Labs keep asking us for a vortex mixer: the small bench machine you press a single tube into until the liquid swirls. It should run either continuously or only while a tube is pressed in, at a speed the user sets. Plan on 10,000 a year, and I'd like it to leave us at about $70, adapter included. It runs on the 12 V, 36 W wall adapter we already buy, with a 5.5 x 2.1 mm barrel plug.

It takes 1.5, 15 and 50 ml tubes (10.8, 16.9 and 29.3 mm across). The motion should be a circle 4 to 7 mm across, from a crawl to at least 2500 rpm. When it's set to start on a press, 5 N mustn't start it and 12 N must, even with the tube leaning 15 degrees. People will push with 50 N at that angle, and it mustn't tip or suffer. It mustn't wander at full speed either. Whatever holds the tube has to pull off by hand for washing, at 20 to 50 N, and a flat platform must be able to go there later on one M4 screw. Keep it within 120 mm wide, 185 deep with the cord guard, 185 high and 3.5 kg. Count on two hours' running a day, 250 days a year, for five years, at 5 to 40 °C. It needs IP21 and gets wiped with detergent and 70% ethanol.

We assemble and test here and have a few lathes and mills. Nearby there are suppliers for plastics, rubber, forgings, castings of every sort, extrusions, sheet metal, powder metal, springs, turned parts, plating, painting and circuit boards.

---

## What the tube does to the machine

I choose a 6 mm circle and a 3000 rpm top speed. Both lie inside the brief and leave margin on speed.

- **Shaking.** The acceleration is 0.003 m × (314/s)² = 296 m/s², or 30 g. The orbiting parts come to about 700 g mm, so unbalanced they would pull with 0.0007 × 314² = 69 N, turning 50 times a second.
- **Leaning hand.** 50 N at 15 degrees is 48 N down and 13 N sideways, at the cup's floor, 149 mm above the bench.
- **Life.** 2,500 h at 3000 rpm is 450 million turns.

A machine of 3 kg presses on the bench with 29 N. The 69 N must therefore be cancelled inside it. Holding it by friction at 0.5 would take 14 kg.

## Choosing a layout that feels a leaning tube

The motor stands upright under the cup and turns an eccentric directly. The main choices:

| Question | Option | At the brief's limits | Verdict |
|---|---|---|---|
| How the drive sinks when pressed | Hinge 30 mm behind the axis, 68 mm under the cup's floor | 9 N upright becomes about 6 or 24 N at 15 degrees, depending on direction | loses: over 12 N |
| | Sliding columns | would trip in time, but needs play, which rattles and wears at 50 Hz | loses |
| | Two flat leaf springs, one above the other | moves straight down, no play, 9.4 N at 15 degrees | chosen |
| What stops the cup spinning | Nothing but the user's grip | bearing drag spins an empty cup | loses |
| | Pin in a slot | rubs and knocks for 450 million turns | loses |
| | Rubber strap to an arm | only bends | chosen |
| Motor | Brushed | cheaper, but brushes commonly last 1,000 to 2,000 h | loses: 2,500 h needed |
| | Brushless | no brushes to wear | chosen |
| Housing | Moulded ABS | cheapest, but alcohol can crack stressed screw bosses | loses |
| | Die-cast aluminium | dearer, spreads the motor's 15 W of heat | chosen |

## Six millimetres without shaking the bench

The eccentric's bearing bore lies 3 mm off the motor shaft. Two 698 bearings in it carry the head shaft. A counterweight of 22 mm radius hangs opposite the offset, level with the orbiting mass, and balances the head with a small tube. Its 16 mm hole overlaps the 19 mm outer ring, so it also keeps the bearings in, with 0.3 mm to spare.

A full 50 ml tube of about 65 g, held at its top, moves 1.5 mm on average. It leaves 0.065 × 0.0015 × 314² = 10 N, against roughly 15 N of friction at 0.5, before the feet's suction counts. It also acts high up and rocks the machine, so it needs a test.

The carrier's arm is 35 mm long, so the cup wags asin(3/35) = 4.9 degrees each way.

## A press of nine newtons

The drive hangs on two stainless leaves about 55 mm apart. Each has two arms, 10 wide, 0.38 thick and 48 mm long: 12 × 190,000 × 0.091 / 48³ = 1.9 N/mm. Two coil springs bring the total to 4.6 N/mm.

The coils push with 11.9 N and the drive weighs about 8 N, so 4 N holds it up against its stop. After 1 mm the force is 4 + 4.6 + 0.5 N for the microswitch, about 9.1 N. A trip screw, reached from below, sets that point.

After 1.5 mm the motor plate lands on the ballast, which takes the rest of a hard push. Bending stress in the leaves is then 3 × 190,000 × 0.38 × 1.5 / 48² = 141 MPa, low for hard 301 strip. I estimate 52 N along the worst leaf at full load, against buckling at 4π² × 190,000 × 0.091 / 48² ≈ 300 N.

## Weight that also does a job

The ballast is about 200 cm³ of cast iron, 1.4 kg. It surrounds the motor, anchors the leaves and forms both stops. The housing then carries no drive alignment and can stay at a 3 mm wall.

## Keeping drips out of a moving hole

The cup's 52.5 mm skirt hangs over a 46 mm raised collar. At the far side of the orbit it still overhangs by 0.25 mm, and when pressed it clears the collar by 2.5 mm. A silicone cover shuts the rocker switch. Spills that get in drain through the base.

## Materials and processes at 10,000 a year

| Pieces | Material | Process | What it asks |
|---|---|---|---|
| Shell, base | aluminium A380 | die cast, drilled, tapped, powder coated | even wall, draft, bosses along the pull |
| Ballast | cast iron | sand cast, milled, tapped, painted | 1.5 degrees draft, few milled faces |
| Motor plate, clamp bars | steel DC01 | stamped, zinc plated | holes clear of edges and bend |
| Leaves | stainless 301 | stamped | arms along the grain, round window corners |
| Return springs | stainless 304 | coiled | closed ends |
| Eccentric | 11SMnPb30 | turned, zinc plated | second chucking for the offset bore |
| Head shaft, spacer | stainless 303 | turned; journal ground | undercut at the shoulder |
| Counterweight | sintered steel | pressed, sintered, painted | one outline, two levels |
| Carrier | PA6-GF30 | moulded over the head shaft | slides for groove and peg |
| Cup; feet; link; switch cover | EPDM; NBR; NR; silicone | compression moulded | undercuts that strip |
| Knob | ABS | injection moulded | even wall, draft |
| Overlay | PET | laser cut and engraved | round corners |
| Control board | FR4 | etched and populated | holes for pot and lamps |

The $70 aim decides several of these. Milled housings would use up much of it. Stamped leaves replace guide bushes, and plain cast iron supplies the weight.

**Bought:** motor (12 V, 30 W, shaft bearings for 60 N axial and 2 N m overhung), bearings, microswitch, potentiometer, rocker switch, lamps, light pipes, hexagon spacers, clips, screws, lead and adapter.

## Order of assembly

1. Screw the feet to the base. Put the trip screw and coils into the ballast.
2. Fit motor, microswitch, struts and upper leaf to the plate. Lower it into the ballast and clamp the leaves.
3. Thread the counterweight, bearings and spacer onto the head shaft and clip them. Bond the bearings into the eccentric and screw the counterweight down.
4. Stand the eccentric on the motor shaft's end, tighten its set screw and fasten the strap. Screw the ballast to the base.
5. Fit panel parts and lead to the shell, plug in the harness, close it and push the cup on.
6. Set the trip screw and test both modes.

## Check against the brief

| Target | Verdict |
|---|---|
| Both running modes | met: three-position rocker, microswitch |
| Three tube sizes | met: mouth 33 mm, 32.4 just inside |
| Circle 4 to 7 mm | met: 6 mm |
| Crawl to 2500 rpm | top met, 3000 rpm rated; smoothness at a crawl to be tested |
| Starts between 5 and 12 N | met by calculation: 9.1 N upright, 9.4 N at 15 degrees |
| 50 N at 15 degrees, no harm | motor within its rating with a small tube: about 52 N axial with the rotor's weight, and 13 × 71 + 48 × 3 = 1.07 N m; also with a full 50 ml tube, which puts two thirds of its 10 N on the cup: 1.07 + 6.7 × 0.071 = 1.55 N m. That is 3% too much for a motor rated for 1.5 N m overhung, so this one is rated for 2 N m, which may cost more; a full 50 ml tube and the leaves still to be tested |
| No tipping | met for a steady push: 13 × 149 = 1.9 N m, against 48 × 28 + 29 × 32 = 2.3 N m sideways about the foot centres; running with a full 50 ml tube, to be tested: it adds up to 6.7 × 0.149 = 1.0 N m, but this goes round 50 times a second and averages nothing, so it rocks 3 kg, 70 mm from the feet, by only about 1.0 / (3 × 0.07² × 314²) = 0.0007 rad, or 0.05 mm at the feet |
| No wandering | to be tested with a full 50 ml tube |
| Pull-off 20 to 50 N | estimated 42 N, to be tested; that is more than the machine's weight, so the other hand must hold it down |
| Platform on M4 | met: thread in the head shaft |
| 120 x 185 x 185 mm | met: 109 over the feet, 165 from switch cover to cord guard, 166 high |
| 3.5 kg | met: 3.0 kg |
| 2,500 h | to be tested, the strap above all |
| 5 to 40 °C | to be tested at full load |
| IP21, wiping | drips and wiping to be tested with the cup on; missed with it off: the mouth then leaves 19 + 3 - 7.1 = 14.9 mm beside the post, and a 12 mm test finger reaches the turning counterweight. A guard, or a stop that senses the cup, must be added |
| Adapter | met: motor takes 30 of 36 W |
| $70 | not costed; die castings, stampings and bought switches serve it, but suppliers' prices and assembly time must be added up before release |

Weak spots, some still open:

- The counterweight suits the cup and a small tube. A platform or large tube leaves some shaking.
- The skirt's overhang is slim, and nothing is sealed against immersion. The tolerances of cup, shell and drive have yet to be set against its 0.25 mm; if they use it up, the skirt must be wider.
- The trip point has to be set on every unit.
- The silicone cover adds roughly 1 N to the rocker's force.
- The ABS knob is a press fit and gets wiped with alcohol, so it needs a soak test. Its 5.8 mm bore stretches by up to 0.2 / 5.8 = 3.4% on the 6 mm shaft, less what the split shaft gives. That can crack it, so the fit must be eased or the plastic changed first.

design.py (build123d, millimetres) builds the pieces and their assembly, and ends with product, the parts list, where each made piece names the folder of its shop programs. Its other words: bodies: what moves as one, the first standing still; joins: how the copies of a body hold; joints: a tree, each at 0 in the pose drawn; holds_by: the pair that keeps a setting, or hand, or load; stops: copies that meet at the end of a range; loops: pins that close a linkage; followers: pushed along until they touch; springs: their two ends; cables: drawn only; order: each copy with the way it comes from, and how far; show: about six seconds of the product at work; comes_out: pulls right out; beside: lies by the product; bends: pressed aside as the other moves; yearly: how many are made in a year; spec: the ratings, loads, sizes and flows of such a product. Part 1 of 2:

FILE: design.py
"""Variable speed vortex mixer: 12 V, 0 to 3000 rpm, 6 mm orbit, continuous or touch running."""
import math

from build123d import *


# Housing
HALF, FRONT, BACK_Y = 53.5, -71.5, 21  # half width, front face and centre of the round back, at the seam
FLOOR, SEAM, TOP, HEIGHT = 14, 36, 136, 166
TAPER, SLOPE, BASE_SLOPE = 1.5, 18, 9
CORNER_R, EDGE_R, KNEE_R = 12, 8, 30
WALL, ROOT_R = 3, 0.8
LIP_H, LIP_INSET, LIP_PLAY = 2, 1.75, 0.5
FLOOR_HALF, BEVEL = 37, 47
PEDESTAL_D, PEDESTAL_H, COLLAR_D, COLLAR_H, MOUTH_D = 61, 1.5, 46, 4, 39
LEGS = [(side * x, y) for x, y in ((37, -52), (29, 49)) for side in (1, -1)]
LEG_Z, LEG_D, LEG_H, LEG_THREAD = 13, 24, 17, 8
FOOT_D, STUD = 35, Pos(Z=10) * Rot(X=180)
BOSS_X, BOSS_Y, BOSS_ANGLE, BOSS_THREAD, SCREW_SEAT = 47.5, -32, 70, 9, 32
SHELL_SCREWS = [Pos(0, y) * Rot(Z=a) * Pos(BOSS_X, 0) for y, a in ((BOSS_Y, 0), (BOSS_Y, 180), (BACK_Y, BOSS_ANGLE), (BACK_Y, 180 - BOSS_ANGLE))]
CORD_Z, CORD_HOLE, CORD_D = 50, 9, 3.6
CORD_EXIT = Pos(0, BACK_Y + HALF, SEAM) * Rot(X=TAPER) * Pos(0, 0, CORD_Z - SEAM) * Rot(X=-90)

# Panel: x to the right, y up the slope, z outward
PANEL = Pos(0, -68.7, 54.5) * Rot(X=90 - SLOPE)
OVERLAY_W, OVERLAY_H, OVERLAY_T, OVERLAY_R, NOTCH = 74, 75, 0.5, 2.5, (-9.5, 20)
KNOB_AT, ROCKER_AT, LAMPS = (19, 46), (-24, 8), [(-29.5, 26.5), (-14.5, 26.5)]
LAMP_WINDOW, POT_HOLE, NUT_HOLE = 3.5, 7.2, 13
PIPE_D, PIPE_HOLE, PIPE_L = 2.8, 2.9, 7
KNOB_D, KNOB_H, KNOB_GAP, KNOB_SET, SWEEP = 22, 10, 1, 40, 270
KNOB_WALL, KNOB_HUB, KNOB_BORE, POT_SHAFT = 2, 5, 5.8, 6
SCALE_R, SCALE_WIDTHS, SCALE_STEPS, SCALE_GAP, ENGRAVE = 12, (0.8, 2.7), 6, 4, 0.3
WINDOW, BEZEL, ROCK = (19.4, 13), (21, 15, 2), 12  # 19 x 13 snap-in rocker, for a panel of 1.25 to 2
ROCKER_WALL, COVER_LIP, LIP_SQUEEZE = 1.2, 0.6, 0.1  # with the powder coat the barbs take 1.85
# Inside the rocker switch, each pole has a sprung plunger that rides on a notched contact blade
POLES, TAG_PITCH, TAG, ROCKER_W, CHAMBER, CHAMBER_Z, STEM_SLOT = [(0, -3.3), (0, 3.3)], 7, (0.8, 3.6), 10, (14.8, 3.8), -9.8, 7.5
PLUNGER_D, PLUNGER_L, PLUNGER_TOP, NOSE_R, PLUNGER_BORE, BORE_MOUTH = 2.1, 5, -3.5, 0.6, 2.2, -7
CLICK_D, CLICK_WIRE, CLICK_FREE, CLICK_L, CLICK_RATE = 2, 0.3, 7, 5.5, 1.8
CLICK_SEAT = PLUNGER_TOP + CLICK_L
BLADE_L, BLADE_W, BLADE_T, CRADLE_W, CONTACT_GAP = 14.4, 3, 0.3, 2, 0.6
DETENT_HALF, DETENT_FLANK, RAMP_L, RAMP_SLOPE = 0.7, 30, 1.5, 10
DETENT_Z = PLUNGER_TOP - PLUNGER_L + NOSE_R - NOSE_R / math.cos(math.radians(DETENT_FLANK))
BLADE_Z = DETENT_Z + DETENT_HALF * math.tan(math.radians(DETENT_FLANK))
WING_Z = BLADE_Z - RAMP_L * math.tan(math.radians(RAMP_SLOPE))
BOARD_W, BOARD_H, BOARD_T, BOARD_Y, BOARD_GAP = 74, 46, 1.6, 45, 10
STANDOFFS = [(x, y) for x in (-32, 32) for y in (36, 63)]
BOARD = PANEL * Pos(0, BOARD_Y, -WALL - BOARD_GAP) * Rot(Y=180)
POT_PINS, POT_LUGS, LAMP_PINS = [(x, -7.5) for x in (-2.5, 0, 2.5)], [(-4.8, 0), (4.8, 0)], [(-1.27, 0), (1.27, 0)]
# Harness plugs on the board: pin 1, heading, pitch
PLUGS = {"supply": ((-2, -17), 180, 3.96), "rocker": ((29, 0.5), 90, 2.5), "touch": ((-33, 0), 90, 2.5), "motor": ((11, 7.5), 0, 3.96), "hall": ((-22.5, -17), 0, 2.5)}

# Drive: it hangs on two leaf springs, one over and one under the ballast, so that it sinks straight down however the tube leans
AXIS_Y, THROW, CRANK_SET, TRAVEL = 18, 3, -45, 1.5
LEAF_T, LEAF_HALF, LEAF_ARM, LEAF_FREE, BAR_W, BAR_T = 0.38, 35, 10, 48, 12, 1.9
CLAMP_X, CLAMP_Y, CLAMP_HOLE, CLAMP_THREAD = 26, (LEAF_FREE + BAR_W) / 2, 4.5, 12
STRUTS, ANCHORS = [[(side * CLAMP_X, y) for side in (1, -1)] for y in (-CLAMP_Y, CLAMP_Y)]
STRUT_L, STRUT_HOLE = 50, 10
BALLAST_Z, BALLAST_HALF, BALLAST_FRONT, BALLAST_BACK, BALLAST_R, BALLAST_DRAFT = 28, 39, -59, 38, 19, 1.5
WELL_D, DECK_H, CHEEK_X, CHEEK_Y = 48, 30, 18, -20
PLATE_T, PLATE_R, PLATE_HALF, PLATE_BACK = 3.04, 3, 24, 22.5  # 11 gauge
PLATE_Z, DECK_Z = BALLAST_Z + STRUT_L, BALLAST_Z + DECK_H
PLATE_TOP = PLATE_Z + PLATE_T
BALLAST_H, STOP_H = STRUT_L + PLATE_T, STRUT_L - TRAVEL
LEAF_Z = PLATE_TOP, BALLAST_Z - BAR_T - LEAF_T
CLAMP_TOP, CLAMP_BOTTOM = LEAF_Z[0] + LEAF_T + BAR_T, LEAF_Z[1] - BAR_T
# x, y and the top of the base's boss; the rear one bears on the lower leaf's clamp
BALLAST_SCREWS = [(0, CLAMP_Y, CLAMP_BOTTOM), (-24, -48, BALLAST_Z), (24, -48, BALLAST_Z)]
BALLAST_HOLE, BALLAST_SEAT, BALLAST_THREAD = 5.5, 3.5, 14
TAB_X, TAB_ROOT, TAB_W, TAB_GAP, TAB_DROP, TAB_R = -12, -CLAMP_Y - BAR_W / 2, 18, 1.5, 14, 2
TAB_SIDES = TAB_X - TAB_W / 2, TAB_X + TAB_W / 2
PLATE_SIDE = [(LEAF_HALF, TAB_ROOT), (LEAF_HALF, -LEAF_FREE / 2), (PLATE_HALF, -LEAF_FREE / 2), (PLATE_HALF, PLATE_BACK)]
PLATE_OUTLINE = [(TAB_SIDES[1], TAB_ROOT, TAB_GAP), *[(x, y, PLATE_R) for x, y in PLATE_SIDE], *[(-x, y, PLATE_R) for x, y in PLATE_SIDE[::-1]], (TAB_SIDES[0], TAB_ROOT, TAB_GAP)]  # x, y, corner radius
TAB_BEND = TAB_ROOT - TAB_GAP
TAB_FACE = TAB_BEND - TAB_R - PLATE_T
SPRING_D, SPRING_WIRE, SPRING_COILS, SPRING_FREE, SPRING_L, SPRING_POCKET = 12, 0.8, 6, 37, 23, 13
SPRING_Z = PLATE_Z - SPRING_L
MOTOR_D, MOTOR_L, MOTOR_PILOT, SHAFT_D, SHAFT_L, SHAFT_FLAT = 42, 52, 22, 8, 20, 3.5
MOTOR_SCREWS = [(17, 0), (0, 17), (-17, 0), (0, -17)]
SWITCH_Z, SWITCH_PITCH, SWITCH_T = 71, 9.5, 6.4
LEVER_AT, LEVER_L, LEVER_T, OPERATE = (-7.5, -7.8), 14.5, 0.3, 8.8  # it switches with the lever's tip 8.8 under its holes, and bears 1.2 more
TRIP, TRIP_L, TRIP_AT, TRIP_HOLE = 1, 10, (TAB_X + 7, TAB_FACE - SWITCH_T / 2), 6  # the trip screw sets the switching point within the travel
LEVER_SET = math.degrees(math.asin((OPERATE + TRIP + LEVER_AT[1] - LEVER_T / 2) / LEVER_L))
SWITCH_HOLES = [side * SWITCH_PITCH / 2 for side in (-1, 1)]
ECCENTRIC_D, ECCENTRIC_H, SHAFT_BORE_L, SET_SCREW_Z = 31, 34.5, 13, 6.5
ECCENTRIC_Z = PLATE_Z + SHAFT_L - SHAFT_BORE_L
ECCENTRIC_TOP = ECCENTRIC_Z + ECCENTRIC_H
BEARING_ID, BEARING_OD, BEARING_W, SPACER_BORE, SPACER_D, SPACER_L = 8, 19, 6, 8.2, 11, 4  # 698, sealed
STACK, END_PLAY = 2 * BEARING_W + SPACER_L, 0.3  # neither counterweight nor clip can clamp the bearings
SEAT_L, HEAD_Z = STACK + END_PLAY, ECCENTRIC_TOP - END_PLAY
JOURNAL_D, SEAT_D = BEARING_ID + 0.005, BEARING_OD + 0.02  # k5, ground; H7, with retaining compound, so that fitting puts no force through the balls
RELIEF_D, RELIEF_L, EDGE_BREAK, UNDERCUT_D, UNDERCUT_W = 16, 3.2, 0.4, 7.6, 0.7
WEIGHT_R, WEIGHT_ANGLE, WEIGHT_T, WEIGHT_DROP = 22, 111, 4, 20
WEIGHT_SCREWS, WEIGHT_HOLE, WEIGHT_THREAD = [(0, 12.5), (0, -12.5)], 3.4, 7
ARM_Z, ARM_T, ARM, LINK, LINK_H, LINK_STRETCH, PIVOT_D, LINK_POST = 127, 3.5, 35, 25, 5.7, 0.5, 5, 35
LINK_Z = CLAMP_TOP + LINK_POST
PEG_L = ARM_Z - LINK_Z
HEAD_D, HEAD_TAIL, HEAD_THREAD, CLIP_GROOVE, CLIP_T = 9.5, 2.5, 8, 6, 0.7
KEY_Z, KEY_W, KEY_D, CLIP_W = 11, 2, 8, CLIP_T + 0.05  # grooves for the carrier and the clip
POST, POST_R, POST_TOP = 14, 3, 144
HEAD_L = POST_TOP - HEAD_Z
CUP_D, SKIRT_D, STEM, STEM_L = 37, 52.5, 22, 11
CUP_GRIP, CUP_BOTTOM, WAIST, WAIST_H, WAIST_DROP = 0.15, 5, 0.65, 2.8, 3.5

AXIS = Pos(0, AXIS_Y)
CRANK = AXIS * Rot(Z=CRANK_SET) * Pos(THROW, 0)
HEAD = Pos(CRANK.position)
PEG = CRANK.position + (0, -ARM)
PIVOT = (AXIS * Pos(STRUTS[0])).position
TOUCH = AXIS * Pos(TAB_X, TAB_FACE, SWITCH_Z) * Rot(X=90)
LEVER = TOUCH * Pos(*LEVER_AT, SWITCH_T / 2)
KNOB = PANEL * Pos(*KNOB_AT)
ROCKER = PANEL * Pos(*ROCKER_AT, COVER_LIP - LIP_SQUEEZE)

# Harness: one cable clamp on the ballast, one under a screw of the board, and a clip on the shell's wall for the supply
CABLE_BORE, CABLE_WALL, CABLE_REACH, CABLE_SCREW = 6.4, 1, 9.5, (9, -51)
WALL_CLIP = Pos(HALF - WALL, 5, SEAM) * Rot(Y=-TAPER) * Pos(Z=30) * Rot(Y=-90)

ADAPTER_L, ADAPTER_W, ADAPTER_BACK, ADAPTER_FRONT, ADAPTER_TAIL, BLADES_X = 93, 42, 7, 25, 18, 32
ADAPTER = Pos(95.5, -122, ADAPTER_W / 2) * Rot(Z=49)
SOCKET_D, SOCKET_L, PLUG_L, BARREL_L = 12.5, 46, 30, 10
COUPLING = Pos(-73, -208, SOCKET_D / 2) * Rot(Z=-30) * Rot(Y=90)

PITCH, RUN_OUT = {2: 0.4, 3: 0.5, 4: 0.7, 5: 0.8}, 3
UP = (Align.CENTER, Align.CENTER, Align.MIN)
DOWN = (Align.CENTER, Align.CENTER, Align.MAX)


def tan(degrees):
    return math.tan(math.radians(degrees))


def polar(r, degrees):
    return r * math.cos(math.radians(degrees)), r * math.sin(math.radians(degrees))


def revolved(*points):
    with BuildPart() as part:
        with BuildSketch(Plane.XZ):
            Polygon(*points, align=None)
        revolve(axis=Axis.Z)
    return part.part


def ring(bore, outside, length):
    with BuildPart() as part:
        Cylinder(outside / 2, length, align=UP)
        Hole(bore / 2)
    return part.part


def tapped(d, depth):
    """A blind coarse thread, down from z = 0, and the drilled hole beyond it."""
    core, end = (d - PITCH[d]) / 2, -depth - RUN_OUT * PITCH[d]
    return revolved((0, 0), (d / 2, 0), (d / 2, -depth), (core, -depth), (core, end), (0, end - core * tan(31)))


def d_plan(half, front, centre=BACK_Y, corner=0):
    """Square in front and round behind."""
    with BuildSketch() as plan:
        with BuildLine():
            Polyline((-half, centre), (-half, front), (half, front), (half, centre))
            ThreePointArc((half, centre), (0, centre + half), (-half, centre))
        make_face()
        if corner:
            fillet(plan.vertices().group_by(Axis.Y)[0], corner)
    return plan.sketch


def seam_plan(inset):
    return d_plan(HALF - inset, FRONT + inset, corner=CORNER_R - inset)


def front_corners(part):
    return [e for e in part.edges() if e.center().Y < -BACK_Y and e.bounding_box().size.Z > 1]


def overlay_plan(play=0):
    half, (x, y) = OVERLAY_W / 2, NOTCH
    with BuildSketch() as plan:
        Polygon((x, 0), (half, 0), (half, OVERLAY_H), (-half, OVERLAY_H), (-half, y), (x, y), align=None)
        fillet(plan.vertices(), OVERLAY_R)
        if play:
            offset(amount=play)
    return plan.sketch


def shell_body(inset=0):
    with BuildPart() as body:
        with BuildSketch(Plane.XY.offset(SEAM)):
            add(d_plan(HALF - inset, FRONT + inset))
        extrude(amount=TOP - SEAM - inset, taper=TAPER)
        split(bisect_by=Plane(PANEL).offset(-inset), keep=Keep.BOTTOM)
        fillet(body.edges().filter_by(Axis.X).sort_by(Axis.Z)[1], KNEE_R - inset)
        fillet(front_corners(body), CORNER_R - inset)
        fillet(body.faces().sort_by(Axis.Z)[-1].edges(), EDGE_R - inset)
    return body.part


def shell_room():
    """The inside of the shell, with four screw bosses that run up the wall, a rebate for the base's lip and a thin place for the rocker's barbs."""
    with BuildPart() as room:
        add(shell_body(WALL))
        with BuildSketch(Plane.XY.offset(TOP)):
            with Locations(*[place * Pos(4, 0) for place in SHELL_SCREWS]):
                SlotCenterToCenter(8, 9)
        extrude(amount=SEAM - TOP, taper=0.75, mode=Mode.SUBTRACT)
        fillet([e for e in room.edges(Select.NEW) if e.center().Z > SEAM + 1], ROOT_R)
        with BuildSketch(Plane.XY.offset(SEAM)):
            add(seam_plan(LIP_INSET - LIP_PLAY))
            add(seam_plan(WALL + 0.4), mode=Mode.SUBTRACT)
        extrude(amount=LIP_H + LIP_PLAY, taper=2)
        for depth in (0, WALL):  # its lower edge runs out along the pull
            with BuildSketch(Plane(PANEL * Pos(ROCKER_AT) * Pos(0, -1.5 * depth, -ROCKER_WALL - depth))):
                RectangleRounded(WINDOW[0] + 5 + depth, WINDOW[1] + 2 + 4 * depth, 1)
        loft()
    return room.part


def shell_casting():
    with BuildPart() as shell:
        add(shell_body())
        for d, z, h, r in ((PEDESTAL_D, 0, PEDESTAL_H, 0.7), (COLLAR_D, PEDESTAL_H, COLLAR_H - PEDESTAL_H, 1.3)):
            with BuildSketch(Plane(AXIS).offset(TOP + z)):
                Circle(d / 2)
            extrude(amount=h, taper=5)
            fillet(shell.edges(Select.LAST).filter_by(GeomType.CIRCLE), r)
        with BuildSketch(Plane(AXIS).offset(TOP + COLLAR_H)):
            Circle(MOUTH_D / 2)
        extrude(amount=-COLLAR_H - WALL, taper=4, mode=Mode.SUBTRACT)
        add(shell_room(), mode=Mode.SUBTRACT)
        with BuildSketch(Plane(PANEL).offset(-OVERLAY_T)) as recess:
            add(overlay_plan(0.3))
        extrude(amount=1, taper=-10, mode=Mode.SUBTRACT)
        extrude(recess.sketch, amount=3, dir=(0, tan(2), 1), mode=Mode.SUBTRACT)  # its upper edge is a ramp
        with BuildSketch(Plane(PANEL)):
            with Locations(ROCKER_AT):
                RectangleRounded(*WINDOW, 0.5)
        extrude(amount=-WALL, mode=Mode.SUBTRACT)
    return shell.part


def make_shell():
    with BuildPart() as shell:
        add(shell_casting())
        with Locations(PANEL * Pos(Z=-OVERLAY_T)):
            with Locations(*LAMPS):
                Hole(PIPE_HOLE / 2, WALL)
            with Locations(KNOB_AT):
                Hole(POT_HOLE / 2, WALL)
            with Locations(*STANDOFFS):
                CounterSinkHole(1.7, 3.4, WALL, 90)
        with Locations(CORD_EXIT):
            Hole(CORD_HOLE / 2, 2 * WALL)
        with Locations(*[Pos(Z=SEAM) * place * Rot(X=180) for place in SHELL_SCREWS]):
            add(tapped(3, BOSS_THREAD), mode=Mode.SUBTRACT)
    return shell.part


def base_body(inset=0):
    with BuildPart() as body:
        with BuildSketch(Plane.XY.offset(SEAM)):
            add(d_plan(HALF - inset, FRONT + inset))
        extrude(amount=LEG_Z - SEAM, taper=TAPER)
        split(bisect_by=Plane((0, FRONT + inset, SEAM), z_dir=(0, -1, -tan(BASE_SLOPE))), keep=Keep.BOTTOM)
        fillet(front_corners(body), CORNER_R - inset)
        with BuildPart(mode=Mode.INTERSECT) as bevel:
            with BuildSketch(Plane.XY.offset(SEAM)):
                add(d_plan(FLOOR_HALF + (SEAM - FLOOR) * tan(BEVEL) - inset * math.hypot(1, tan(BEVEL)), 2 * FRONT))
            extrude(amount=FLOOR + inset - SEAM, taper=BEVEL)
            fillet(bevel.faces().sort_by(Axis.Z)[0].edges(), 5 - inset)
        rise = LEG_H - inset
        with Locations(*[(x, y, LEG_Z + inset) for x, y in LEGS]):
            Cone(LEG_D / 2 - inset, LEG_D / 2 - inset + rise * tan(2), rise, align=UP)
    return body.part


def base_room():
    with BuildPart() as room:
        add(base_body(WALL))
        for places, d in (
            ([Pos(*at, LEG_Z + LEG_THREAD) for at in LEGS], 10),
            ([AXIS * Pos(at) for at in BALLAST_SCREWS], 14.5),
            ([place * Pos(Z=SEAM) for place in SHELL_SCREWS], 11),
        ):
            with BuildPart(mode=Mode.SUBTRACT):
                for place in places:
                    height = place.position.Z - LEG_Z
                    with Locations(place):
                        Cone(d / 2 + height * tan(3), d / 2, height, align=DOWN)
            fillet([e for e in room.edges(Select.NEW) if e.center().Z < SEAM - 0.1], ROOT_R)
    return room.part


def base_casting():
    with BuildPart() as base:
        add(base_body())
        add(base_room(), mode=Mode.SUBTRACT)
        with BuildSketch(Plane.XY.offset(SEAM)):  # lip
            add(seam_plan(LIP_INSET))
            add(seam_plan(WALL - 0.1), mode=Mode.SUBTRACT)
        extrude(amount=LIP_H, taper=2)
        with Locations(*[Pos(Z=SCREW_SEAT) * place for place in SHELL_SCREWS]):
            Cone(4.1, 3.2, SCREW_SEAT - FLOOR, align=DOWN, mode=Mode.SUBTRACT)
        for x, y, top in BALLAST_SCREWS:
            with Locations(AXIS * Pos(x, y, top - BALLAST_SEAT)):
                Cone(5.2, 4.7, top - BALLAST_SEAT - FLOOR, align=DOWN, mode=Mode.SUBTRACT)
    return base.part


def make_base():
    with BuildPart() as base:
        add(base_casting())
        with Locations(*SHELL_SCREWS):
            Hole(1.7)
        with Locations(*LEGS):
            Hole(2.5)  # M5
        with Locations(*[AXIS * Pos(at) for at in BALLAST_SCREWS]):
            Hole(BALLAST_HOLE / 2)
        with Locations(AXIS * Pos(TRIP_AT)):
            Hole(TRIP_HOLE / 2)  # lets a key in to the trip screw, and spills out
    return base.part


def make_stud():
    """ISO 4017 M5 x 10."""
    with BuildPart() as stud:
        with BuildSketch():
            RegularPolygon(4, 6, major_radius=False)
        extrude(amount=3.5)
        Cylinder(2.5, 10, align=DOWN)
    return stud.part


def make_foot():
    r = FOOT_D / 2
    with BuildPart() as foot:
        with BuildSketch(Plane.XZ):
            with BuildLine():
                Polyline((11, 6), (r, 1.2), (r, 0), (r - 1, 0), (6, 3), (0, 3), (0, LEG_Z), (10, LEG_Z), (10, 8))
                RadiusArc((10, 8), (11, 6), -2.6)
            make_face()
        revolve(axis=Axis.Z)
        with Locations(STUD):
            add(make_stud(), mode=Mode.SUBTRACT)
    return foot.part


def ballast_casting(stock=0):
    """Drawn from its underside: a deck in front, and a horseshoe round the motor. stock is left on the underside and on the horseshoe."""
    lean, top = tan(BALLAST_DRAFT), BALLAST_H + stock
    grow, rise = stock * lean, top - DECK_H
    with BuildPart() as ballast:
        with BuildSketch(Plane.XY.offset(-stock)) as plan:
            with Locations((0, (BALLAST_FRONT + BALLAST_BACK) / 2)):
                Rectangle(2 * (BALLAST_HALF + grow), BALLAST_BACK - BALLAST_FRONT + 2 * grow)
            fillet(plan.vertices().group_by(Axis.Y)[0], 8 + grow)
            fillet(plan.vertices().group_by(Axis.Y)[-1], BALLAST_R + grow)
        extrude(amount=top + stock, taper=BALLAST_DRAFT)
        with BuildSketch(Plane.YZ) as step:
            Polygon((CHEEK_Y, DECK_H), (CHEEK_Y + rise * lean, top), (2 * BALLAST_FRONT, top), (2 * BALLAST_FRONT, DECK_H), align=None)
            fillet(step.vertices().sort_by_distance((CHEEK_Y, DECK_H))[0], 3)
        extrude(amount=2 * BALLAST_HALF, both=True, mode=Mode.SUBTRACT)
        with BuildSketch(Plane.XY.offset(DECK_H)):
            with Locations((0, CHEEK_Y)):
                Rectangle(2 * CHEEK_X, -CHEEK_Y)
        extrude(amount=rise, taper=-BALLAST_DRAFT, mode=Mode.SUBTRACT)
        with Locations((0, 0, -stock)):
            Cone(WELL_D / 2 - grow, WELL_D / 2 + top * lean, top + stock, align=UP, mode=Mode.SUBTRACT)
    return ballast.part


def make_ballast():
    """The leaves are clamped to its back. The motor plate lands on its cheeks; the lower leaf's front bar rises against its underside."""
    with BuildPart() as ballast:
        add(ballast_casting())
        with Locations((0, LEAF_FREE / 2, STOP_H)):
            Box(2 * BALLAST_HALF, WELL_D, BALLAST_H, align=(Align.CENTER, Align.MAX, Align.MIN), mode=Mode.SUBTRACT)
        with Locations(*[Pos(x, y) * Rot(X=180) for x, y, top in BALLAST_SCREWS], Pos(*TRIP_AT, DECK_H)):
            add(tapped(5, BALLAST_THREAD), mode=Mode.SUBTRACT)
        with Locations(*[Pos(at) * side for at in ANCHORS for side in (Pos(Z=BALLAST_H), Rot(X=180))], Pos(*CABLE_SCREW, DECK_H)):
            add(tapped(4, CLAMP_THREAD), mode=Mode.SUBTRACT)
        with Locations(TRIP_AT):
            Hole((5 - PITCH[5]) / 2)
        with Locations(*[(*at, DECK_H) for at in STRUTS]):
            CounterBoreHole(STRUT_HOLE / 2, SPRING_POCKET / 2, DECK_Z - SPRING_Z, DECK_H)
    return ballast.part


def bar_holes(y=0):
    return [((-CLAMP_X, y), CLAMP_HOLE), ((0, y), BALLAST_HOLE), ((CLAMP_X, y), CLAMP_HOLE)]


def leaf_plans():
    """Width, length and corner radius of the leaf and of its window."""
    return (2 * LEAF_HALF, LEAF_FREE + 2 * BAR_W, BAR_W / 2), (2 * (LEAF_HALF - LEAF_ARM), LEAF_FREE, 2)


def make_leaf():
    """A flat frame: its ends are clamped and its two arms bend, at 1.9 N/mm."""
    outline, window = leaf_plans()
    with BuildPart() as leaf:
        with BuildSketch():
            RectangleRounded(*outline)
            RectangleRounded(*window, mode=Mode.SUBTRACT)
            for at, d in bar_holes(CLAMP_Y) + bar_holes(-CLAMP_Y):
                with Locations(at):
                    Circle(d / 2, mode=Mode.SUBTRACT)
        extrude(amount=LEAF_T)
    return leaf.part


def make_clamp_bar():
    with BuildPart() as bar:
        with BuildSketch():
            RectangleRounded(2 * LEAF_HALF, BAR_W, PLATE_R)
            for at, d in bar_holes():
                with Locations(at):
                    Circle(d / 2, mode=Mode.SUBTRACT)
        extrude(amount=BAR_T)
    return bar.part


def plate_holes():
    return [((0, 0), MOTOR_PILOT + 0.2), *[(at, 3.4) for at in MOTOR_SCREWS], *[(at, CLAMP_HOLE) for at in STRUTS]]


def make_motor_plate():
    with BuildPart() as plate:
        with BuildSketch() as plan:
            Polygon(*[corner[:2] for corner in PLATE_OUTLINE], *[(x, TAB_BEND - 1) for x in TAB_SIDES], align=None)
            for x, y, r in PLATE_OUTLINE:
                fillet(plan.vertices().sort_by_distance((x, y))[0], r)
            for at, d in plate_holes():
                with Locations(at):
                    Circle(d / 2, mode=Mode.SUBTRACT)
        extrude(amount=PLATE_T)
        split(bisect_by=Plane.XZ.offset(-TAB_BEND), keep=Keep.BOTTOM)
        revolve(plate.faces().sort_by(Axis.Y)[0], Axis((0, TAB_BEND, -TAB_R), (1, 0, 0)), 90)
        with Locations((TAB_X, TAB_FACE, -TAB_R)):
            Box(TAB_W, PLATE_T, TAB_DROP - TAB_R, align=(Align.CENTER, Align.MIN, Align.MAX))
        fillet(plate.edges().filter_by(Axis.Y).group_by(Axis.Z)[0], TAB_R)
        with Locations(*[Pos(TAB_X + x, TAB_FACE, SWITCH_Z - PLATE_Z) * Rot(X=90) for x in SWITCH_HOLES]):
            Hole(1, PLATE_T)  # M2
    return plate.part


def make_spring():
    return ring(SPRING_D - 2 * SPRING_WIRE, SPRING_D, SPRING_L)


def make_eccentric():
    """Drawn about the bearing bore; the motor's axis lies at -THROW. The floor of the motor's bore stands on the end of the shaft."""
    with BuildPart() as eccentric:
        Cylinder(ECCENTRIC_D / 2, ECCENTRIC_H, align=DOWN)
        CounterBoreHole(RELIEF_D / 2, SEAT_D / 2, SEAT_L, SEAT_L + RELIEF_L)
        chamfer(eccentric.faces().sort_by(Axis.Z)[-1].edges(), EDGE_BREAK)
        with Locations(Pos(-THROW, 0, -ECCENTRIC_H) * Rot(X=180)):
            CounterSinkHole(SHAFT_D / 2, SHAFT_D / 2 + EDGE_BREAK, SHAFT_BORE_L, 90)
        with Locations(*WEIGHT_SCREWS):
            add(tapped(3, WEIGHT_THREAD), mode=Mode.SUBTRACT)
        with Locations(Pos(-THROW, 0, SET_SCREW_Z - ECCENTRIC_H) * Rot(Y=-90)):
            Cylinder(2, ECCENTRIC_D / 2, align=UP, mode=Mode.SUBTRACT)  # M4
    return eccentric.part


def weight_plans():
    """The counterweight's whole outline, and the part of it that hangs beside the eccentric."""
    with BuildSketch() as sector:
        with BuildLine(Plane.XY.shift_origin((-THROW, 0))):
            rim = CenterArc((0, 0), WEIGHT_R, 180 - WEIGHT_ANGLE / 2, WEIGHT_ANGLE)
            Polyline(rim @ 1, (0, 0), rim @ 0)
        make_face()
        Circle(ECCENTRIC_D / 2 + 0.3, mode=Mode.SUBTRACT)
    with BuildSketch() as whole:
        add(sector.sketch)
        Circle(ECCENTRIC_D / 2 + 0.3)
    return whole.sketch, sector.sketch


def make_counterweight():
    """Balances the head and a small tube, 710 g mm, at the height of their centre, and keeps the bearings in the eccentric."""
    whole, sector = weight_plans()
    with BuildPart() as weight:
        extrude(whole, amount=WEIGHT_T, dir=(0, 0, 1))
        extrude(sector, amount=WEIGHT_DROP, dir=(0, 0, -1))
        Hole(RELIEF_D / 2)
        with Locations(*WEIGHT_SCREWS):
            Hole(WEIGHT_HOLE / 2)
    return weight.part


def make_head_shaft():
    """Drawn from the shoulder that bears on the upper bearing, and knurled where the carrier grips it."""
    with BuildPart() as shaft:
        Cylinder(HEAD_D / 2, HEAD_L, align=UP)
        Cylinder(JOURNAL_D / 2, STACK + HEAD_TAIL, align=DOWN)
        chamfer(shaft.edges().sort_by(Axis.Z)[0], EDGE_BREAK)
        for z, d, width in ((-SEAT_L - CLIP_W, CLIP_GROOVE, CLIP_W), (-UNDERCUT_W, UNDERCUT_D, UNDERCUT_W), (KEY_Z, KEY_D, KEY_W)):
            with Locations((0, 0, z)):
                add(ring(d, 2 * HEAD_D, width), mode=Mode.SUBTRACT)
        with Locations((0, 0, HEAD_L)):
            add(tapped(4, HEAD_THREAD), mode=Mode.SUBTRACT)  # for the platform's screw
    return shaft.part


def make_spacer():
    return ring(SPACER_BORE, SPACER_D, SPACER_L)


def waist():
    """The groove round the post, and the bead in the cup's socket that snaps into it."""
    with BuildPart() as band:
        Box(POST + 2, POST + 2, WAIST_H)
        with BuildSketch():
            RectangleRounded(POST - 2 * WAIST, POST - 2 * WAIST, POST_R - WAIST)
        extrude(amount=WAIST_H / 2, both=True, taper=-30, mode=Mode.SUBTRACT)
    return band.part


def make_carrier():
    with BuildPart() as carrier:
        with BuildSketch():  # arm
            Circle(9.2)
            with Locations((0, -ARM / 2)):
                SlotCenterToCenter(ARM, 10, rotation=90)
        extrude(amount=ARM_T, taper=1)
        with BuildSketch(Plane.XY.offset(ARM_T)):
            RectangleRounded(POST + 0.2, POST + 0.2, POST_R)
        extrude(amount=POST_TOP - ARM_Z - ARM_T, taper=0.6)
        chamfer(carrier.faces().sort_by(Axis.Z)[-1].edges(), 0.8)
        with Locations((0, 0, POST_TOP - WAIST_DROP - ARM_Z)):
            add(waist(), mode=Mode.SUBTRACT)
        with Locations((0, -ARM)):  # peg, whose head keeps the link on
            Cylinder(PIVOT_D / 2, PEG_L, align=DOWN)
        with Locations((0, -ARM, -PEG_L)):
            Cone(PIVOT_D / 2 - 0.3, PIVOT_D / 2 + 0.8, 2, align=DOWN)
        with Locations((0, 0, HEAD_Z - ARM_Z)):
            add(make_head_shaft(), mode=Mode.SUBTRACT)
        with Locations((0, 0, ARM_T)):
            Cylinder(3, POST_TOP - ARM_Z, align=UP, mode=Mode.SUBTRACT)
    return carrier.part


def make_link():
    """A rubber strap. Its eyes are stretched over the peg and the screw's shoulder, so that it bends and nothing rubs or knocks."""
    eyes = [(0, 0), (LINK, 0)]
    with BuildPart() as link:
        with BuildSketch() as plan:
            with Locations(*eyes):
                Circle(PIVOT_D / 2 + 2)
            Rectangle(LINK, 3.5, align=(Align.MIN, Align.CENTER))
            fillet(plan.vertices().filter_by_position(Axis.X, 1, LINK - 1), 3)
        extrude(amount=LINK_H)
        with Locations(*eyes):
            Hole((PIVOT_D - LINK_STRETCH) / 2)
    return link.part


def make_cup():
    """Drawn from the ceiling of its socket, which bears on the post. The hollow takes tubes to 30 mm."""
    rim, skirt, top = CUP_D / 2, SKIRT_D / 2, HEIGHT - POST_TOP
    with BuildPart() as cup:
        with BuildSketch(Plane.XZ) as section:
            with BuildLine():
                Polyline((rim + 0.4, 14), (rim, top), (rim - 2, top), (rim - 2.3, top - 2), (4, CUP_BOTTOM), (0, CUP_BOTTOM), (0, 0),
                         (10, 0), (10, 6), (16, 6), (skirt - 1.5, 0), (skirt, 0), (skirt, 2))
                RadiusArc((skirt, 2), (rim + 0.4, 14), 15)
            make_face()
            fillet(section.vertices().group_by(Axis.Y)[-1] + section.vertices().group_by(Axis.X)[-1], 0.7)
        revolve(axis=Axis.Z)
        with BuildSketch(Plane.XY.offset(-STEM_L)):
            RectangleRounded(STEM, STEM, 5)
        extrude(amount=STEM_L + 6)
        with BuildSketch():
            RectangleRounded(POST - 2 * CUP_GRIP, POST - 2 * CUP_GRIP, POST_R)
        extrude(amount=-STEM_L, mode=Mode.SUBTRACT)
        with Locations((0, 0, -WAIST_DROP)):
            add(waist())
    return cup.part


def scale_arc(step, across):
    """Start, middle and end of an arc along one segment of the speed scale; across runs from its inner edge, 0, to its outer, 1."""
    pitch, (thin, wide) = SWEEP / SCALE_STEPS, SCALE_WIDTHS
    turns = [step * pitch + a for a in (SCALE_GAP / 2, pitch / 2, pitch - SCALE_GAP / 2)]
    return [Vector(KNOB_AT) + polar(SCALE_R + across * (thin + (wide - thin) * t / SWEEP), 90 + SWEEP / 2 - t) for t in turns]


def make_overlay():
    with BuildPart() as overlay:
        with BuildSketch():
            add(overlay_plan())
            with Locations(*LAMPS):
                Circle(LAMP_WINDOW / 2, mode=Mode.SUBTRACT)
            with Locations(KNOB_AT):
                Circle(NUT_HOLE / 2, mode=Mode.SUBTRACT)
        extrude(amount=OVERLAY_T)
        with BuildSketch(Plane.XY.offset(OVERLAY_T)):
            for step in range(SCALE_STEPS):
                inner, outer = scale_arc(step, 0), scale_arc(step, 1)
                with BuildLine():
                    ThreePointArc(*inner)
                    Line(inner[2], outer[2])
                    ThreePointArc(*outer[::-1])
                    Line(outer[0], inner[0])
                make_face()
        extrude(amount=-ENGRAVE, mode=Mode.SUBTRACT)
    return overlay.part


def knurl(d):
    """The section of a potentiometer's 18-tooth shaft."""
    with BuildSketch() as section:
        Polygon(*[polar(d / 2 - 0.3 * (k % 2), 10 * k) for k in range(36)], align=None)
    return section.sketch


def make_knob():
    r, lean, ceiling = KNOB_D / 2, 5, KNOB_H - KNOB_WALL
    with BuildPart() as knob:
        Cone(r, r - KNOB_H * tan(lean), KNOB_H, align=UP)
        fillet(knob.edges().sort_by(Axis.Z)[-1], 0.7)
        Cone(r - KNOB_WALL, r - KNOB_WALL - ceiling * tan(lean), ceiling, align=UP, mode=Mode.SUBTRACT)
        fillet(knob.edges(Select.LAST).filter_by(GeomType.CIRCLE).sort_by(Axis.Z)[-1], ROOT_R)
        with BuildSketch(Plane.XY.offset(ceiling)):  # hub
            Circle(KNOB_BORE / 2 + 1.5)
        extrude(amount=-KNOB_HUB, taper=1)
        with BuildSketch(Plane.XY.offset(ceiling)):
            add(knurl(KNOB_BORE))
        extrude(amount=-KNOB_HUB, mode=Mode.SUBTRACT)
        with PolarLocations(r + 0.3, 8, 22.5):
            Cylinder(0.55, 3 * KNOB_H, rotation=(0, -lean, 0), mode=Mode.SUBTRACT)
        with BuildSketch(Plane.XY.offset(KNOB_H)):
            with Locations((0, r / 2)):
                SlotCenterToCenter(r, 1, rotation=90)
        extrude(amount=-0.4, mode=Mode.SUBTRACT)
    return knob.part


def cover_room():
    w, h, t = BEZEL
    with BuildPart() as room:
        with BuildSketch():
            RectangleRounded(w, h, 0.8)
        extrude(amount=t)
        with BuildSketch(Plane.XY.offset(t)):
            RectangleRounded(w - 2, h - 2, 1)
        extrude(amount=4.2, taper=5)
        with BuildSketch():
            RectangleRounded(*WINDOW, 0.5)
        extrude(amount=-COVER_LIP)
    return room.part


def make_switch_cover():
    """Its lip is squeezed by a sixth between the switch's bezel and the shell."""
    w, h, t = BEZEL
    with BuildPart() as cover:
        with BuildSketch(Plane.XY.offset(-COVER_LIP)):
            RectangleRounded(w + 3.5, h + 3.5, 2)
        extrude(amount=COVER_LIP + t + 1, taper=3)
        fillet(cover.faces().sort_by(Axis.Z)[-1].edges(), 0.8)
        with BuildSketch(Plane.XY.offset(t + 1)):
            RectangleRounded(w - 0.5, h - 0.5, 1.8)
        extrude(amount=4, taper=5)
        fillet(cover.faces().sort_by(Axis.Z)[-1].edges(), 0.8)
        add(cover_room(), mode=Mode.SUBTRACT)
    return cover.part


def on_board(at, pin=(0, 0)):
    return -at[0] - pin[0], at[1] + pin[1] - BOARD_Y


def make_board():
    with BuildPart() as board:
        with BuildSketch():
            RectangleRounded(BOARD_W, BOARD_H, 2)
            for d, parts, pins in ((3.2, STANDOFFS, [(0, 0)]), (1, [KNOB_AT], POT_PINS), (1.8, [KNOB_AT], POT_LUGS), (0.9, LAMPS, LAMP_PINS)):
                with Locations(*[on_board(at, pin) for at in parts for pin in pins]):
                    Circle(d / 2, mode=Mode.SUBTRACT)
        extrude(amount=BOARD_T)
    return board.part


# Bought parts

def make_screw(d, length, head_d, head_h, key=0, shoulder=(0, 0)):
    """A pan head with a cross recess, or with key a socket head; shoulder: its diameter and length."""
    with BuildPart() as screw:
        Cylinder(head_d / 2, head_h, align=UP)
        fillet(screw.edges().sort_by(Axis.Z)[-1], head_h * (0.1 if key else 0.5))
        Cylinder(d / 2, length + shoulder[1], align=DOWN)
        if shoulder[0]:
            Cylinder(shoulder[0] / 2, shoulder[1], align=DOWN)
        with BuildSketch(Plane.XY.offset(head_h)):
            if key:
                RegularPolygon(key / 2, 6, major_radius=False)
            else:
                Rectangle(d, d / 4)
                Rectangle(d / 4, d)
        extrude(amount=-0.55 * head_h, mode=Mode.SUBTRACT)
    return screw.part


def keyed(body, key, depth):
    with BuildPart() as screw:
        add(body)
        with BuildSketch():
            RegularPolygon(key / 2, 6, major_radius=False)
        extrude(amount=-depth, mode=Mode.SUBTRACT)
    return screw.part


def make_button_screw(length):
    """ISO 7380 M4."""
    with BuildPart() as screw:
        with BuildSketch(Plane.XZ):
            with BuildLine():
                Polyline((1.55, 2.2), (0, 2.2), (0, -length), (2, -length), (2, 0), (3.8, 0), (3.8, 0.33))
                ThreePointArc((3.8, 0.33), (2.9, 1.45), (1.55, 2.2))
            make_face()
        revolve(axis=Axis.Z)
        with BuildSketch(Plane.XY.offset(2.2)):
            RegularPolygon(1.25, 6, major_radius=False)
        extrude(amount=-1.3, mode=Mode.SUBTRACT)
    return screw.part


def make_set_screw(d, length):
    return keyed(revolved((0, 0), (d / 2, 0), (d / 2, 0.5 - length), (d / 2 - 0.5, -length), (0, -length)), d / 2, 0.6 * d)


def make_hexagon(d, flats, length):
    with BuildPart() as hexagon:
        with BuildSketch():
            RegularPolygon(flats / 2, 6, major_radius=False)
            Circle(d / 2, mode=Mode.SUBTRACT)
        extrude(amount=length)
    return hexagon.part


def make_link_post():
    with BuildPart() as post:
        add(make_hexagon(4, 7, LINK_POST))
        with Locations((0, 0, LINK_POST - 12)):
            Cylinder(2, LINK_POST, align=DOWN)
    return post.part


def make_clip():
    with BuildPart() as clip:
        add(ring(CLIP_GROOVE, 12, CLIP_T))
        with BuildSketch():
            Polygon((0, -2.6), (7, -2.6), (7, 2.6), (0, 2.6), align=None)
        extrude(amount=CLIP_T, mode=Mode.SUBTRACT)
    return clip.part


GROMMET_Y, GROMMET_Z = -MOTOR_D / 2 - 2, -12
MOTOR_LEADS = [(x, GROMMET_Y, GROMMET_Z + 1) for x in (-2, 0, 2)]
HALL_LEADS = [(x, GROMMET_Y, GROMMET_Z - 1) for x in (-2.5, -1.25, 0, 1.25, 2.5)]


def make_motor():
    with BuildPart() as motor:
        Cylinder(MOTOR_D / 2, MOTOR_L, align=DOWN)
        Cylinder(MOTOR_PILOT / 2, 2, align=UP)
        with Locations((0, GROMMET_Y, GROMMET_Z)):
            Box(8, 4, 5, align=(Align.CENTER, Align.MIN, Align.CENTER))
        Hole(SHAFT_D / 2 + 0.01, MOTOR_L - 4)
        with Locations(*MOTOR_SCREWS):
            Hole(1.5, 7)
    return motor.part


def make_motor_shaft():
    with BuildPart() as shaft:
        with Locations((0, 0, SHAFT_L)):
            Cylinder(SHAFT_D / 2 - 0.01, SHAFT_L + MOTOR_L - 4, align=DOWN)
        chamfer(shaft.edges().sort_by(Axis.Z)[-1], EDGE_BREAK)
        with Locations((-SHAFT_FLAT, 0, SHAFT_L)):
            Box(2, SHAFT_D, 13, align=(Align.MAX, Align.CENTER, Align.MAX), mode=Mode.SUBTRACT)
    return shaft.part


SWITCH_TAGS = [(x, 6.4, SWITCH_T / 2) for x in (-8, 0, 8)]  # common, normally open, normally closed


def make_touch_switch():
    """Subminiature microswitch, lever down, drawn about its two holes."""
    with BuildPart() as switch:
        with Locations((0, -2.2)):
            Box(19.8, 10.2, SWITCH_T, align=UP)
        with Locations(*[(x, y - 2, z) for x, y, z in SWITCH_TAGS]):
            Box(0.5, 4, 2.8)
        with Locations(*[(x, 0) for x in SWITCH_HOLES]):
            Hole(1.175)
        with Locations(*[(*LEVER_AT, z) for z in (0.6, SWITCH_T - 0.6)]):
            Box(2, 2, 1.2)
        with Locations(LEVER_AT):
            Hole(0.45)
    return switch.part


def make_lever():
    with BuildPart() as lever:
        Cylinder(0.4, SWITCH_T)
        Box(LEVER_L, LEVER_T, 3.6, align=(Align.MIN, Align.CENTER, Align.CENTER))
    return lever.part


def make_pot():
    """9 mm potentiometer with an M7 bush; z = 0 bears on the inside of the panel."""
    with BuildPart() as pot:
        Box(9.5, 11, BOARD_GAP, align=DOWN)
        Cylinder(3.5, 5, align=UP)
        Hole(POT_SHAFT / 2 + 0.02, 6)
        with Locations((0, -6.5, 1.5 - BOARD_GAP)):
            Box(8, 3.5, 1.5)
        with Locations(*[(x, y, 1.5 - BOARD_GAP) for x, y in POT_PINS]):
            Cylinder(0.45, 4.5, align=DOWN)
        with Locations(*[(x, y, 1.5 - BOARD_GAP) for x, y in POT_LUGS]):
            Cylinder(0.85, 4.5, align=DOWN)
    return pot.part


def make_pot_shaft():
    with BuildPart() as shaft:
        with Locations((0, 0, -6)):
            Cylinder(POT_SHAFT / 2, 11.5, align=UP)
        with BuildSketch():
            add(knurl(POT_SHAFT))
        extrude(amount=WALL + KNOB_GAP + KNOB_H - KNOB_WALL)
        with Locations((0, 0, 5.5)):
            Box(1, POT_SHAFT, KNOB_H, align=UP, mode=Mode.SUBTRACT)
    return shaft.part


def make_lamp():
    """3 mm LED, its flange on the board."""
    with BuildPart() as lamp:
        Cylinder(1.5, 5.2, align=UP)
        fillet(lamp.edges().sort_by(Axis.Z)[-1], 1.4)
        Cylinder(1.9, 1, align=UP)
        with Locations(*LAMP_PINS):
            Cylinder(0.4, 3, align=DOWN)
    return lamp.part


def make_light_pipe():
    """Its head is flush with the overlay."""
    r, head = PIPE_D / 2, LAMP_WINDOW / 2 - 0.1
    return revolved((0, -PIPE_L), (r, -PIPE_L), (r, 0), (head, 0), (head, OVERLAY_T), (0, OVERLAY_T))


def make_cable_clamp():
    """A P-clip, drawn about its screw; the wires run along y."""
    r = CABLE_BORE / 2 + CABLE_WALL
    with BuildPart() as clamp:
        with BuildSketch(Plane.XZ):
            with Locations((CABLE_REACH, 0)):
                Rectangle(1.5 * CABLE_REACH, 2 * CABLE_WALL, align=(Align.MAX, Align.MIN))
            with Locations((CABLE_REACH, r)):
                Circle(r)
                Circle(CABLE_BORE / 2, mode=Mode.SUBTRACT)
        extrude(amount=CABLE_REACH / 2, both=True)
        Hole(2.15)
    return clamp.part


def make_wall_clip():
    with BuildPart() as clip:
        with BuildSketch(Plane.XZ):
            Polygon((-6, 0), (6, 0), (6, 1.2), (-2, 1.2), (-2, 3.2), (2.5, 3.2), (3.5, 2.2), (3.5, 4.2), (-3, 4.2), (-3, 1.2), (-6, 1.2), align=None)
        extrude(amount=6, both=True)
    return clip.part


# Lower row: the supply's pole; upper row: the pole that calls for continuous running
ROCKER_TAGS = [(x + k * TAG_PITCH, y, -17) for x, y in POLES for k in (-1, 0, 1)]


def make_contact_blade():
    """Its notch holds the plunger at OFF; past either crest the plunger runs down a ramp and snaps the rocker to its stop."""
    track = [(0, DETENT_Z), (DETENT_HALF, BLADE_Z), (DETENT_HALF + RAMP_L, WING_Z), (BLADE_L / 2, WING_Z)]
    with BuildPart() as blade:
        with BuildSketch(Plane.XZ):
            Polygon(*[(x, z - BLADE_T) for x, z in track], *track[::-1], align=None)
            mirror(about=Plane.YZ)
        extrude(amount=BLADE_W / 2, both=True)
    return blade.part


def make_rocker_body():
    with BuildPart() as body:
        with BuildSketch():
            RectangleRounded(*BEZEL[:2], 0.8)
        extrude(amount=BEZEL[2])
        with BuildSketch():
            RectangleRounded(19, 12.7, 0.6)
        extrude(amount=-11)
        catch = LIP_SQUEEZE - COVER_LIP - ROCKER_WALL
        with BuildSketch(Plane.XZ):  # barbs
            Polygon((-10.3, catch), (-9.3, catch - 5), (9.3, catch - 5), (10.3, catch), align=None)
        extrude(amount=3, both=True)
        with Locations((0, 0, -8 * math.sin(math.radians(ROCK)) - 1.5)):
            Box(17, 10.4, 6, align=UP, mode=Mode.SUBTRACT)
        Cylinder(1.03, 12, rotation=(90, 0, 0), mode=Mode.SUBTRACT)
        with BuildSketch():  # a chamber for each pole; the rocker stops on the wall between them
            Rectangle(STEM_SLOT, ROCKER_W)
            with Locations(*POLES):
                Rectangle(*CHAMBER)
        extrude(amount=CHAMBER_Z, mode=Mode.SUBTRACT)
        with Locations(*[(*at, CHAMBER_Z) for at in POLES]):  # each middle tag ends in a cradle, whose two edges keep the blade level at OFF
            Box(CRADLE_W, TAG[1], BLADE_Z - BLADE_T - CHAMBER_Z, align=UP)
            Box(*TAG, BLADE_Z - CHAMBER_Z, align=UP, mode=Mode.SUBTRACT)
        with Locations(*POLES):
            add(make_contact_blade(), mode=Mode.SUBTRACT)
        for x, y, z in ROCKER_TAGS:
            with Locations((x, y, z)):
                Box(*TAG, WING_Z - BLADE_T - CONTACT_GAP - z, align=UP)
    return body.part


def make_rocker():
    with BuildPart() as rocker:
        with BuildSketch(Plane.XZ):
            with BuildLine():
                Polyline((-7.2, 4.2), (-8.2, 1), (-8, -1.5), (8, -1.5), (8.2, 1), (7.2, 4.2))
                ThreePointArc((7.2, 4.2), (0, 3.4), (-7.2, 4.2))
            make_face()
        extrude(amount=ROCKER_W / 2, both=True)
        Cylinder(1, 11.8, rotation=(90, 0, 0))
        Box(PLUNGER_BORE + 1.4, ROCKER_W, -BORE_MOUTH, align=DOWN)  # stem
        with Locations(*[(*at, CLICK_SEAT) for at in POLES]):
            Cylinder(PLUNGER_BORE / 2, CLICK_SEAT - BORE_MOUTH, align=DOWN, mode=Mode.SUBTRACT)
    return rocker.part

def make_plunger():
    with BuildPart() as plunger:
        Cylinder(NOSE_R, PLUNGER_L - NOSE_R, align=DOWN)
        with Locations((0, 0, NOSE_R - PLUNGER_L)):
            Sphere(NOSE_R)
        Cylinder(PLUNGER_D / 2, PLUNGER_L - 2 * NOSE_R, align=DOWN)
    return plunger.part


def make_plunger_spring():
    return ring(CLICK_D - 2 * CLICK_WIRE, CLICK_D, CLICK_L)


def ribs(start, end, count):
    """The outline of a ribbed cord guard between two (radius, z) points."""
    (r0, z0), (r1, z1), points = start, end, []
    for k in range(count):
        r, z, pitch = r0 + (r1 - r0) * k / (count - 1), z0 + (z1 - z0) * k / count, (z1 - z0) / count
        points += [(r - 0.7, z), (r - 0.7, z + 0.35 * pitch), (r, z + 0.35 * pitch), (r, z + pitch)]
    return points


def make_strain_relief():
    r, cord = CORD_HOLE / 2, CORD_D / 2
    return revolved((cord, -7), (r - 0.5, -7), (r + 0.7, -WALL - 0.3), (r, -WALL - 0.3), (r, 0), (6, 0), (6, 2.5), *ribs((4.5, 2.5), (3.2, 15), 5), (cord, 15))


def make_dc_socket():
    r = SOCKET_D / 2
    return revolved((0, -BARREL_L), (2.75, -BARREL_L), (2.75, 0), (r - 0.7, 0), (r, -2), *ribs((r, -19), (r, -27), 5), (4.8, -31), *ribs((4.8, -31), (3.4, -SOCKET_L), 5), (0, -SOCKET_L))


def make_dc_plug():
    """5.5 x 2.1 barrel."""
    return revolved((1.05, -1), (1.05, -BARREL_L + 0.5), (2.75, -BARREL_L + 0.5), (2.75, 0), (5, 0), (5.2, 9), (4.2, 17), *ribs((4.2, 17), (3.2, PLUG_L), 4), (0, PLUG_L), (0, -1))


def make_adapter():
    """Wall adapter on its side, drawn about its seam; its NEMA 1-15 blades point to +y."""
    with BuildPart() as adapter:
        with BuildSketch(Plane.XZ):
            RectangleRounded(ADAPTER_L, ADAPTER_W, 9)
        extrude(amount=-ADAPTER_BACK, taper=3)
        fillet(adapter.faces().sort_by(Axis.Y)[-1].edges(), 2)
        for y, x, shorter, narrower, r in ((0, 0, 0, 0, 9), (ADAPTER_FRONT / 2, 0, 3, 1, 10), (ADAPTER_FRONT, -2, 16, 3, 12)):  # crowned front
            with BuildSketch(Plane.XZ.offset(y)):
                with Locations((x, 0)):
                    RectangleRounded(ADAPTER_L - shorter, ADAPTER_W - narrower, r)
        loft()
        fillet(adapter.faces().sort_by(Axis.Y)[0].edges(), 7)
        with BuildSketch(Plane.YZ.offset(-28.5)):  # grip grooves
            Polygon((-4, 22), (-27, 22), (-27, 11), (-24, 13), (-22.5, 16.5), (-19, 18.7), (-4, 19.8), align=None)
            Polygon((3, 22), (3, 20), (6, 19), (8, 17), (8, 22), align=None)
            mirror(about=Plane.XZ)
        groove = extrude(amount=2.4, mode=Mode.PRIVATE)
        with Locations(*[(6.6 * k, 0) for k in range(9)]):
            add(groove, mode=Mode.SUBTRACT)
        with BuildSketch(Plane.XZ.offset(ADAPTER_FRONT)):  # label recess
            with Locations((-24, 0)):
                Rectangle(12, 20)
        extrude(amount=-0.3, mode=Mode.SUBTRACT)
        with BuildSketch(Plane.XZ.offset(0.2)):  # seam
            RectangleRounded(ADAPTER_L + 2, ADAPTER_W + 2, 10)
            RectangleRounded(ADAPTER_L - 0.8, ADAPTER_W - 0.8, 8.6, mode=Mode.SUBTRACT)
        extrude(amount=-0.4, mode=Mode.SUBTRACT)
        with BuildSketch(Plane.XZ.offset(-ADAPTER_BACK)):
            with Locations((BLADES_X, 0)):
                RectangleRounded(20, 27, 3)
        extrude(amount=-14, taper=3)
        with BuildSketch(*[Plane.XY.offset(z) for z in (-6.35, 6.35)]):
            with Locations((BLADES_X, 28)):
                RectangleRounded(6.35, 18, 1.5)
            with Locations((BLADES_X, 33)):
                Circle(1.6, mode=Mode.SUBTRACT)
        extrude(amount=0.75, both=True)
        with Locations(Pos(-ADAPTER_L / 2, 0) * Rot(Y=-90)):
            add(revolved((0, -2), (5.5, -2), (5.5, 3), *ribs((4.3, 3), (3.2, ADAPTER_TAIL), 6), (0, ADAPTER_TAIL)))
    return adapter.part


CABLE_CLAMPS = AXIS * Pos(*CABLE_SCREW, DECK_Z), BOARD * Pos(*on_board(STANDOFFS[2]), BOARD_T) * Rot(Z=-90)

if __name__ == "__main__":
    foot, stud, spring, lamp, pipe = make_foot(), make_stud(), make_spring(), make_lamp(), make_light_pipe()
    leaf, bar, strut, cable_clamp = make_leaf(), make_clamp_bar(), make_hexagon(4, 7, STRUT_L), make_cable_clamp()
    inner_ring, outer_ring = ring(BEARING_ID, 11.5, BEARING_W), ring(12.1, BEARING_OD, BEARING_W)
    m2x10, m3x8, m3x10, m3x12 = make_screw(2, 10, 4, 1.6), *[make_screw(3, length, 5.6, 2.4) for length in (8, 10, 12)]
    m3x6, m4x12, m5x16 = make_screw(3, 6, 5.5, 3, 2.5), make_button_screw(12), make_screw(5, 16, 8.5, 5, 4)
    sunk = keyed(revolved((0, 0), (3.36, 0), (1.5, -1.86), (1.5, -6), (0, -6)), 2, 1.3)
    standoff = make_hexagon(3, 5.5, BOARD_GAP)
    blade, plunger, plunger_spring = make_contact_blade(), make_plunger(), make_plunger_spring()
    bearings = [CRANK * Pos(Z=HEAD_Z - z) for z in (BEARING_W, STACK)]
    clamp_screws = [*[Pos(*at, CLAMP_TOP) for at in (STRUTS[1], *ANCHORS)], *[Pos(*at, CLAMP_BOTTOM) * Rot(X=180) for at in (*STRUTS, *ANCHORS)]]
    assembly = Compound(children=[
        Pos() * make_base(),  # Base-1
        Pos() * make_shell(),  # Shell-1
        *[Pos(at) * foot for at in LEGS],  # Foot
        *[Pos(at) * STUD * stud for at in LEGS],  # Foot stud
        *[Pos(Z=SCREW_SEAT) * place * Rot(X=180) * m3x12 for place in SHELL_SCREWS],  # Shell screw
        AXIS * Pos(Z=BALLAST_Z) * make_ballast(),  # Ballast-1
        *[AXIS * Pos(x, y, top - BALLAST_SEAT) * Rot(X=180) * m5x16 for x, y, top in BALLAST_SCREWS],  # Ballast screw
        *[AXIS * Pos(*at, SPRING_Z) * spring for at in STRUTS],  # Return spring
        *[AXIS * Pos(Z=z) * leaf for z in LEAF_Z],  # Leaf spring
        *[AXIS * Pos(0, y, z) * bar for y in (-CLAMP_Y, CLAMP_Y) for z in (CLAMP_TOP - BAR_T, BALLAST_Z - BAR_T, CLAMP_BOTTOM)],  # Clamp bar
        *[AXIS * place * m4x12 for place in clamp_screws],  # Clamp screw
        *[AXIS * Pos(*at, BALLAST_Z) * strut for at in STRUTS],  # Strut
        AXIS * Pos(Z=PLATE_Z) * make_motor_plate(),  # Motor plate-1
        AXIS * Pos(Z=PLATE_Z) * make_motor(),  # Motor-1
        AXIS * Pos(Z=PLATE_Z) * Rot(Z=CRANK_SET) * make_motor_shaft(),  # Motor shaft-1
        *[AXIS * Pos(*at, PLATE_TOP) * m3x8 for at in MOTOR_SCREWS],  # Motor screw
        TOUCH * make_touch_switch(),  # Touch switch-1
        LEVER * Rot(Z=-LEVER_SET) * make_lever(),  # Switch lever-1
        AXIS * Pos(*TRIP_AT, SWITCH_Z - OPERATE - TRIP - TRIP_L) * Rot(X=180) * make_set_screw(5, TRIP_L),  # Trip screw-1
        *[TOUCH * Pos(x, 0, SWITCH_T) * m2x10 for x in SWITCH_HOLES],  # Switch screw
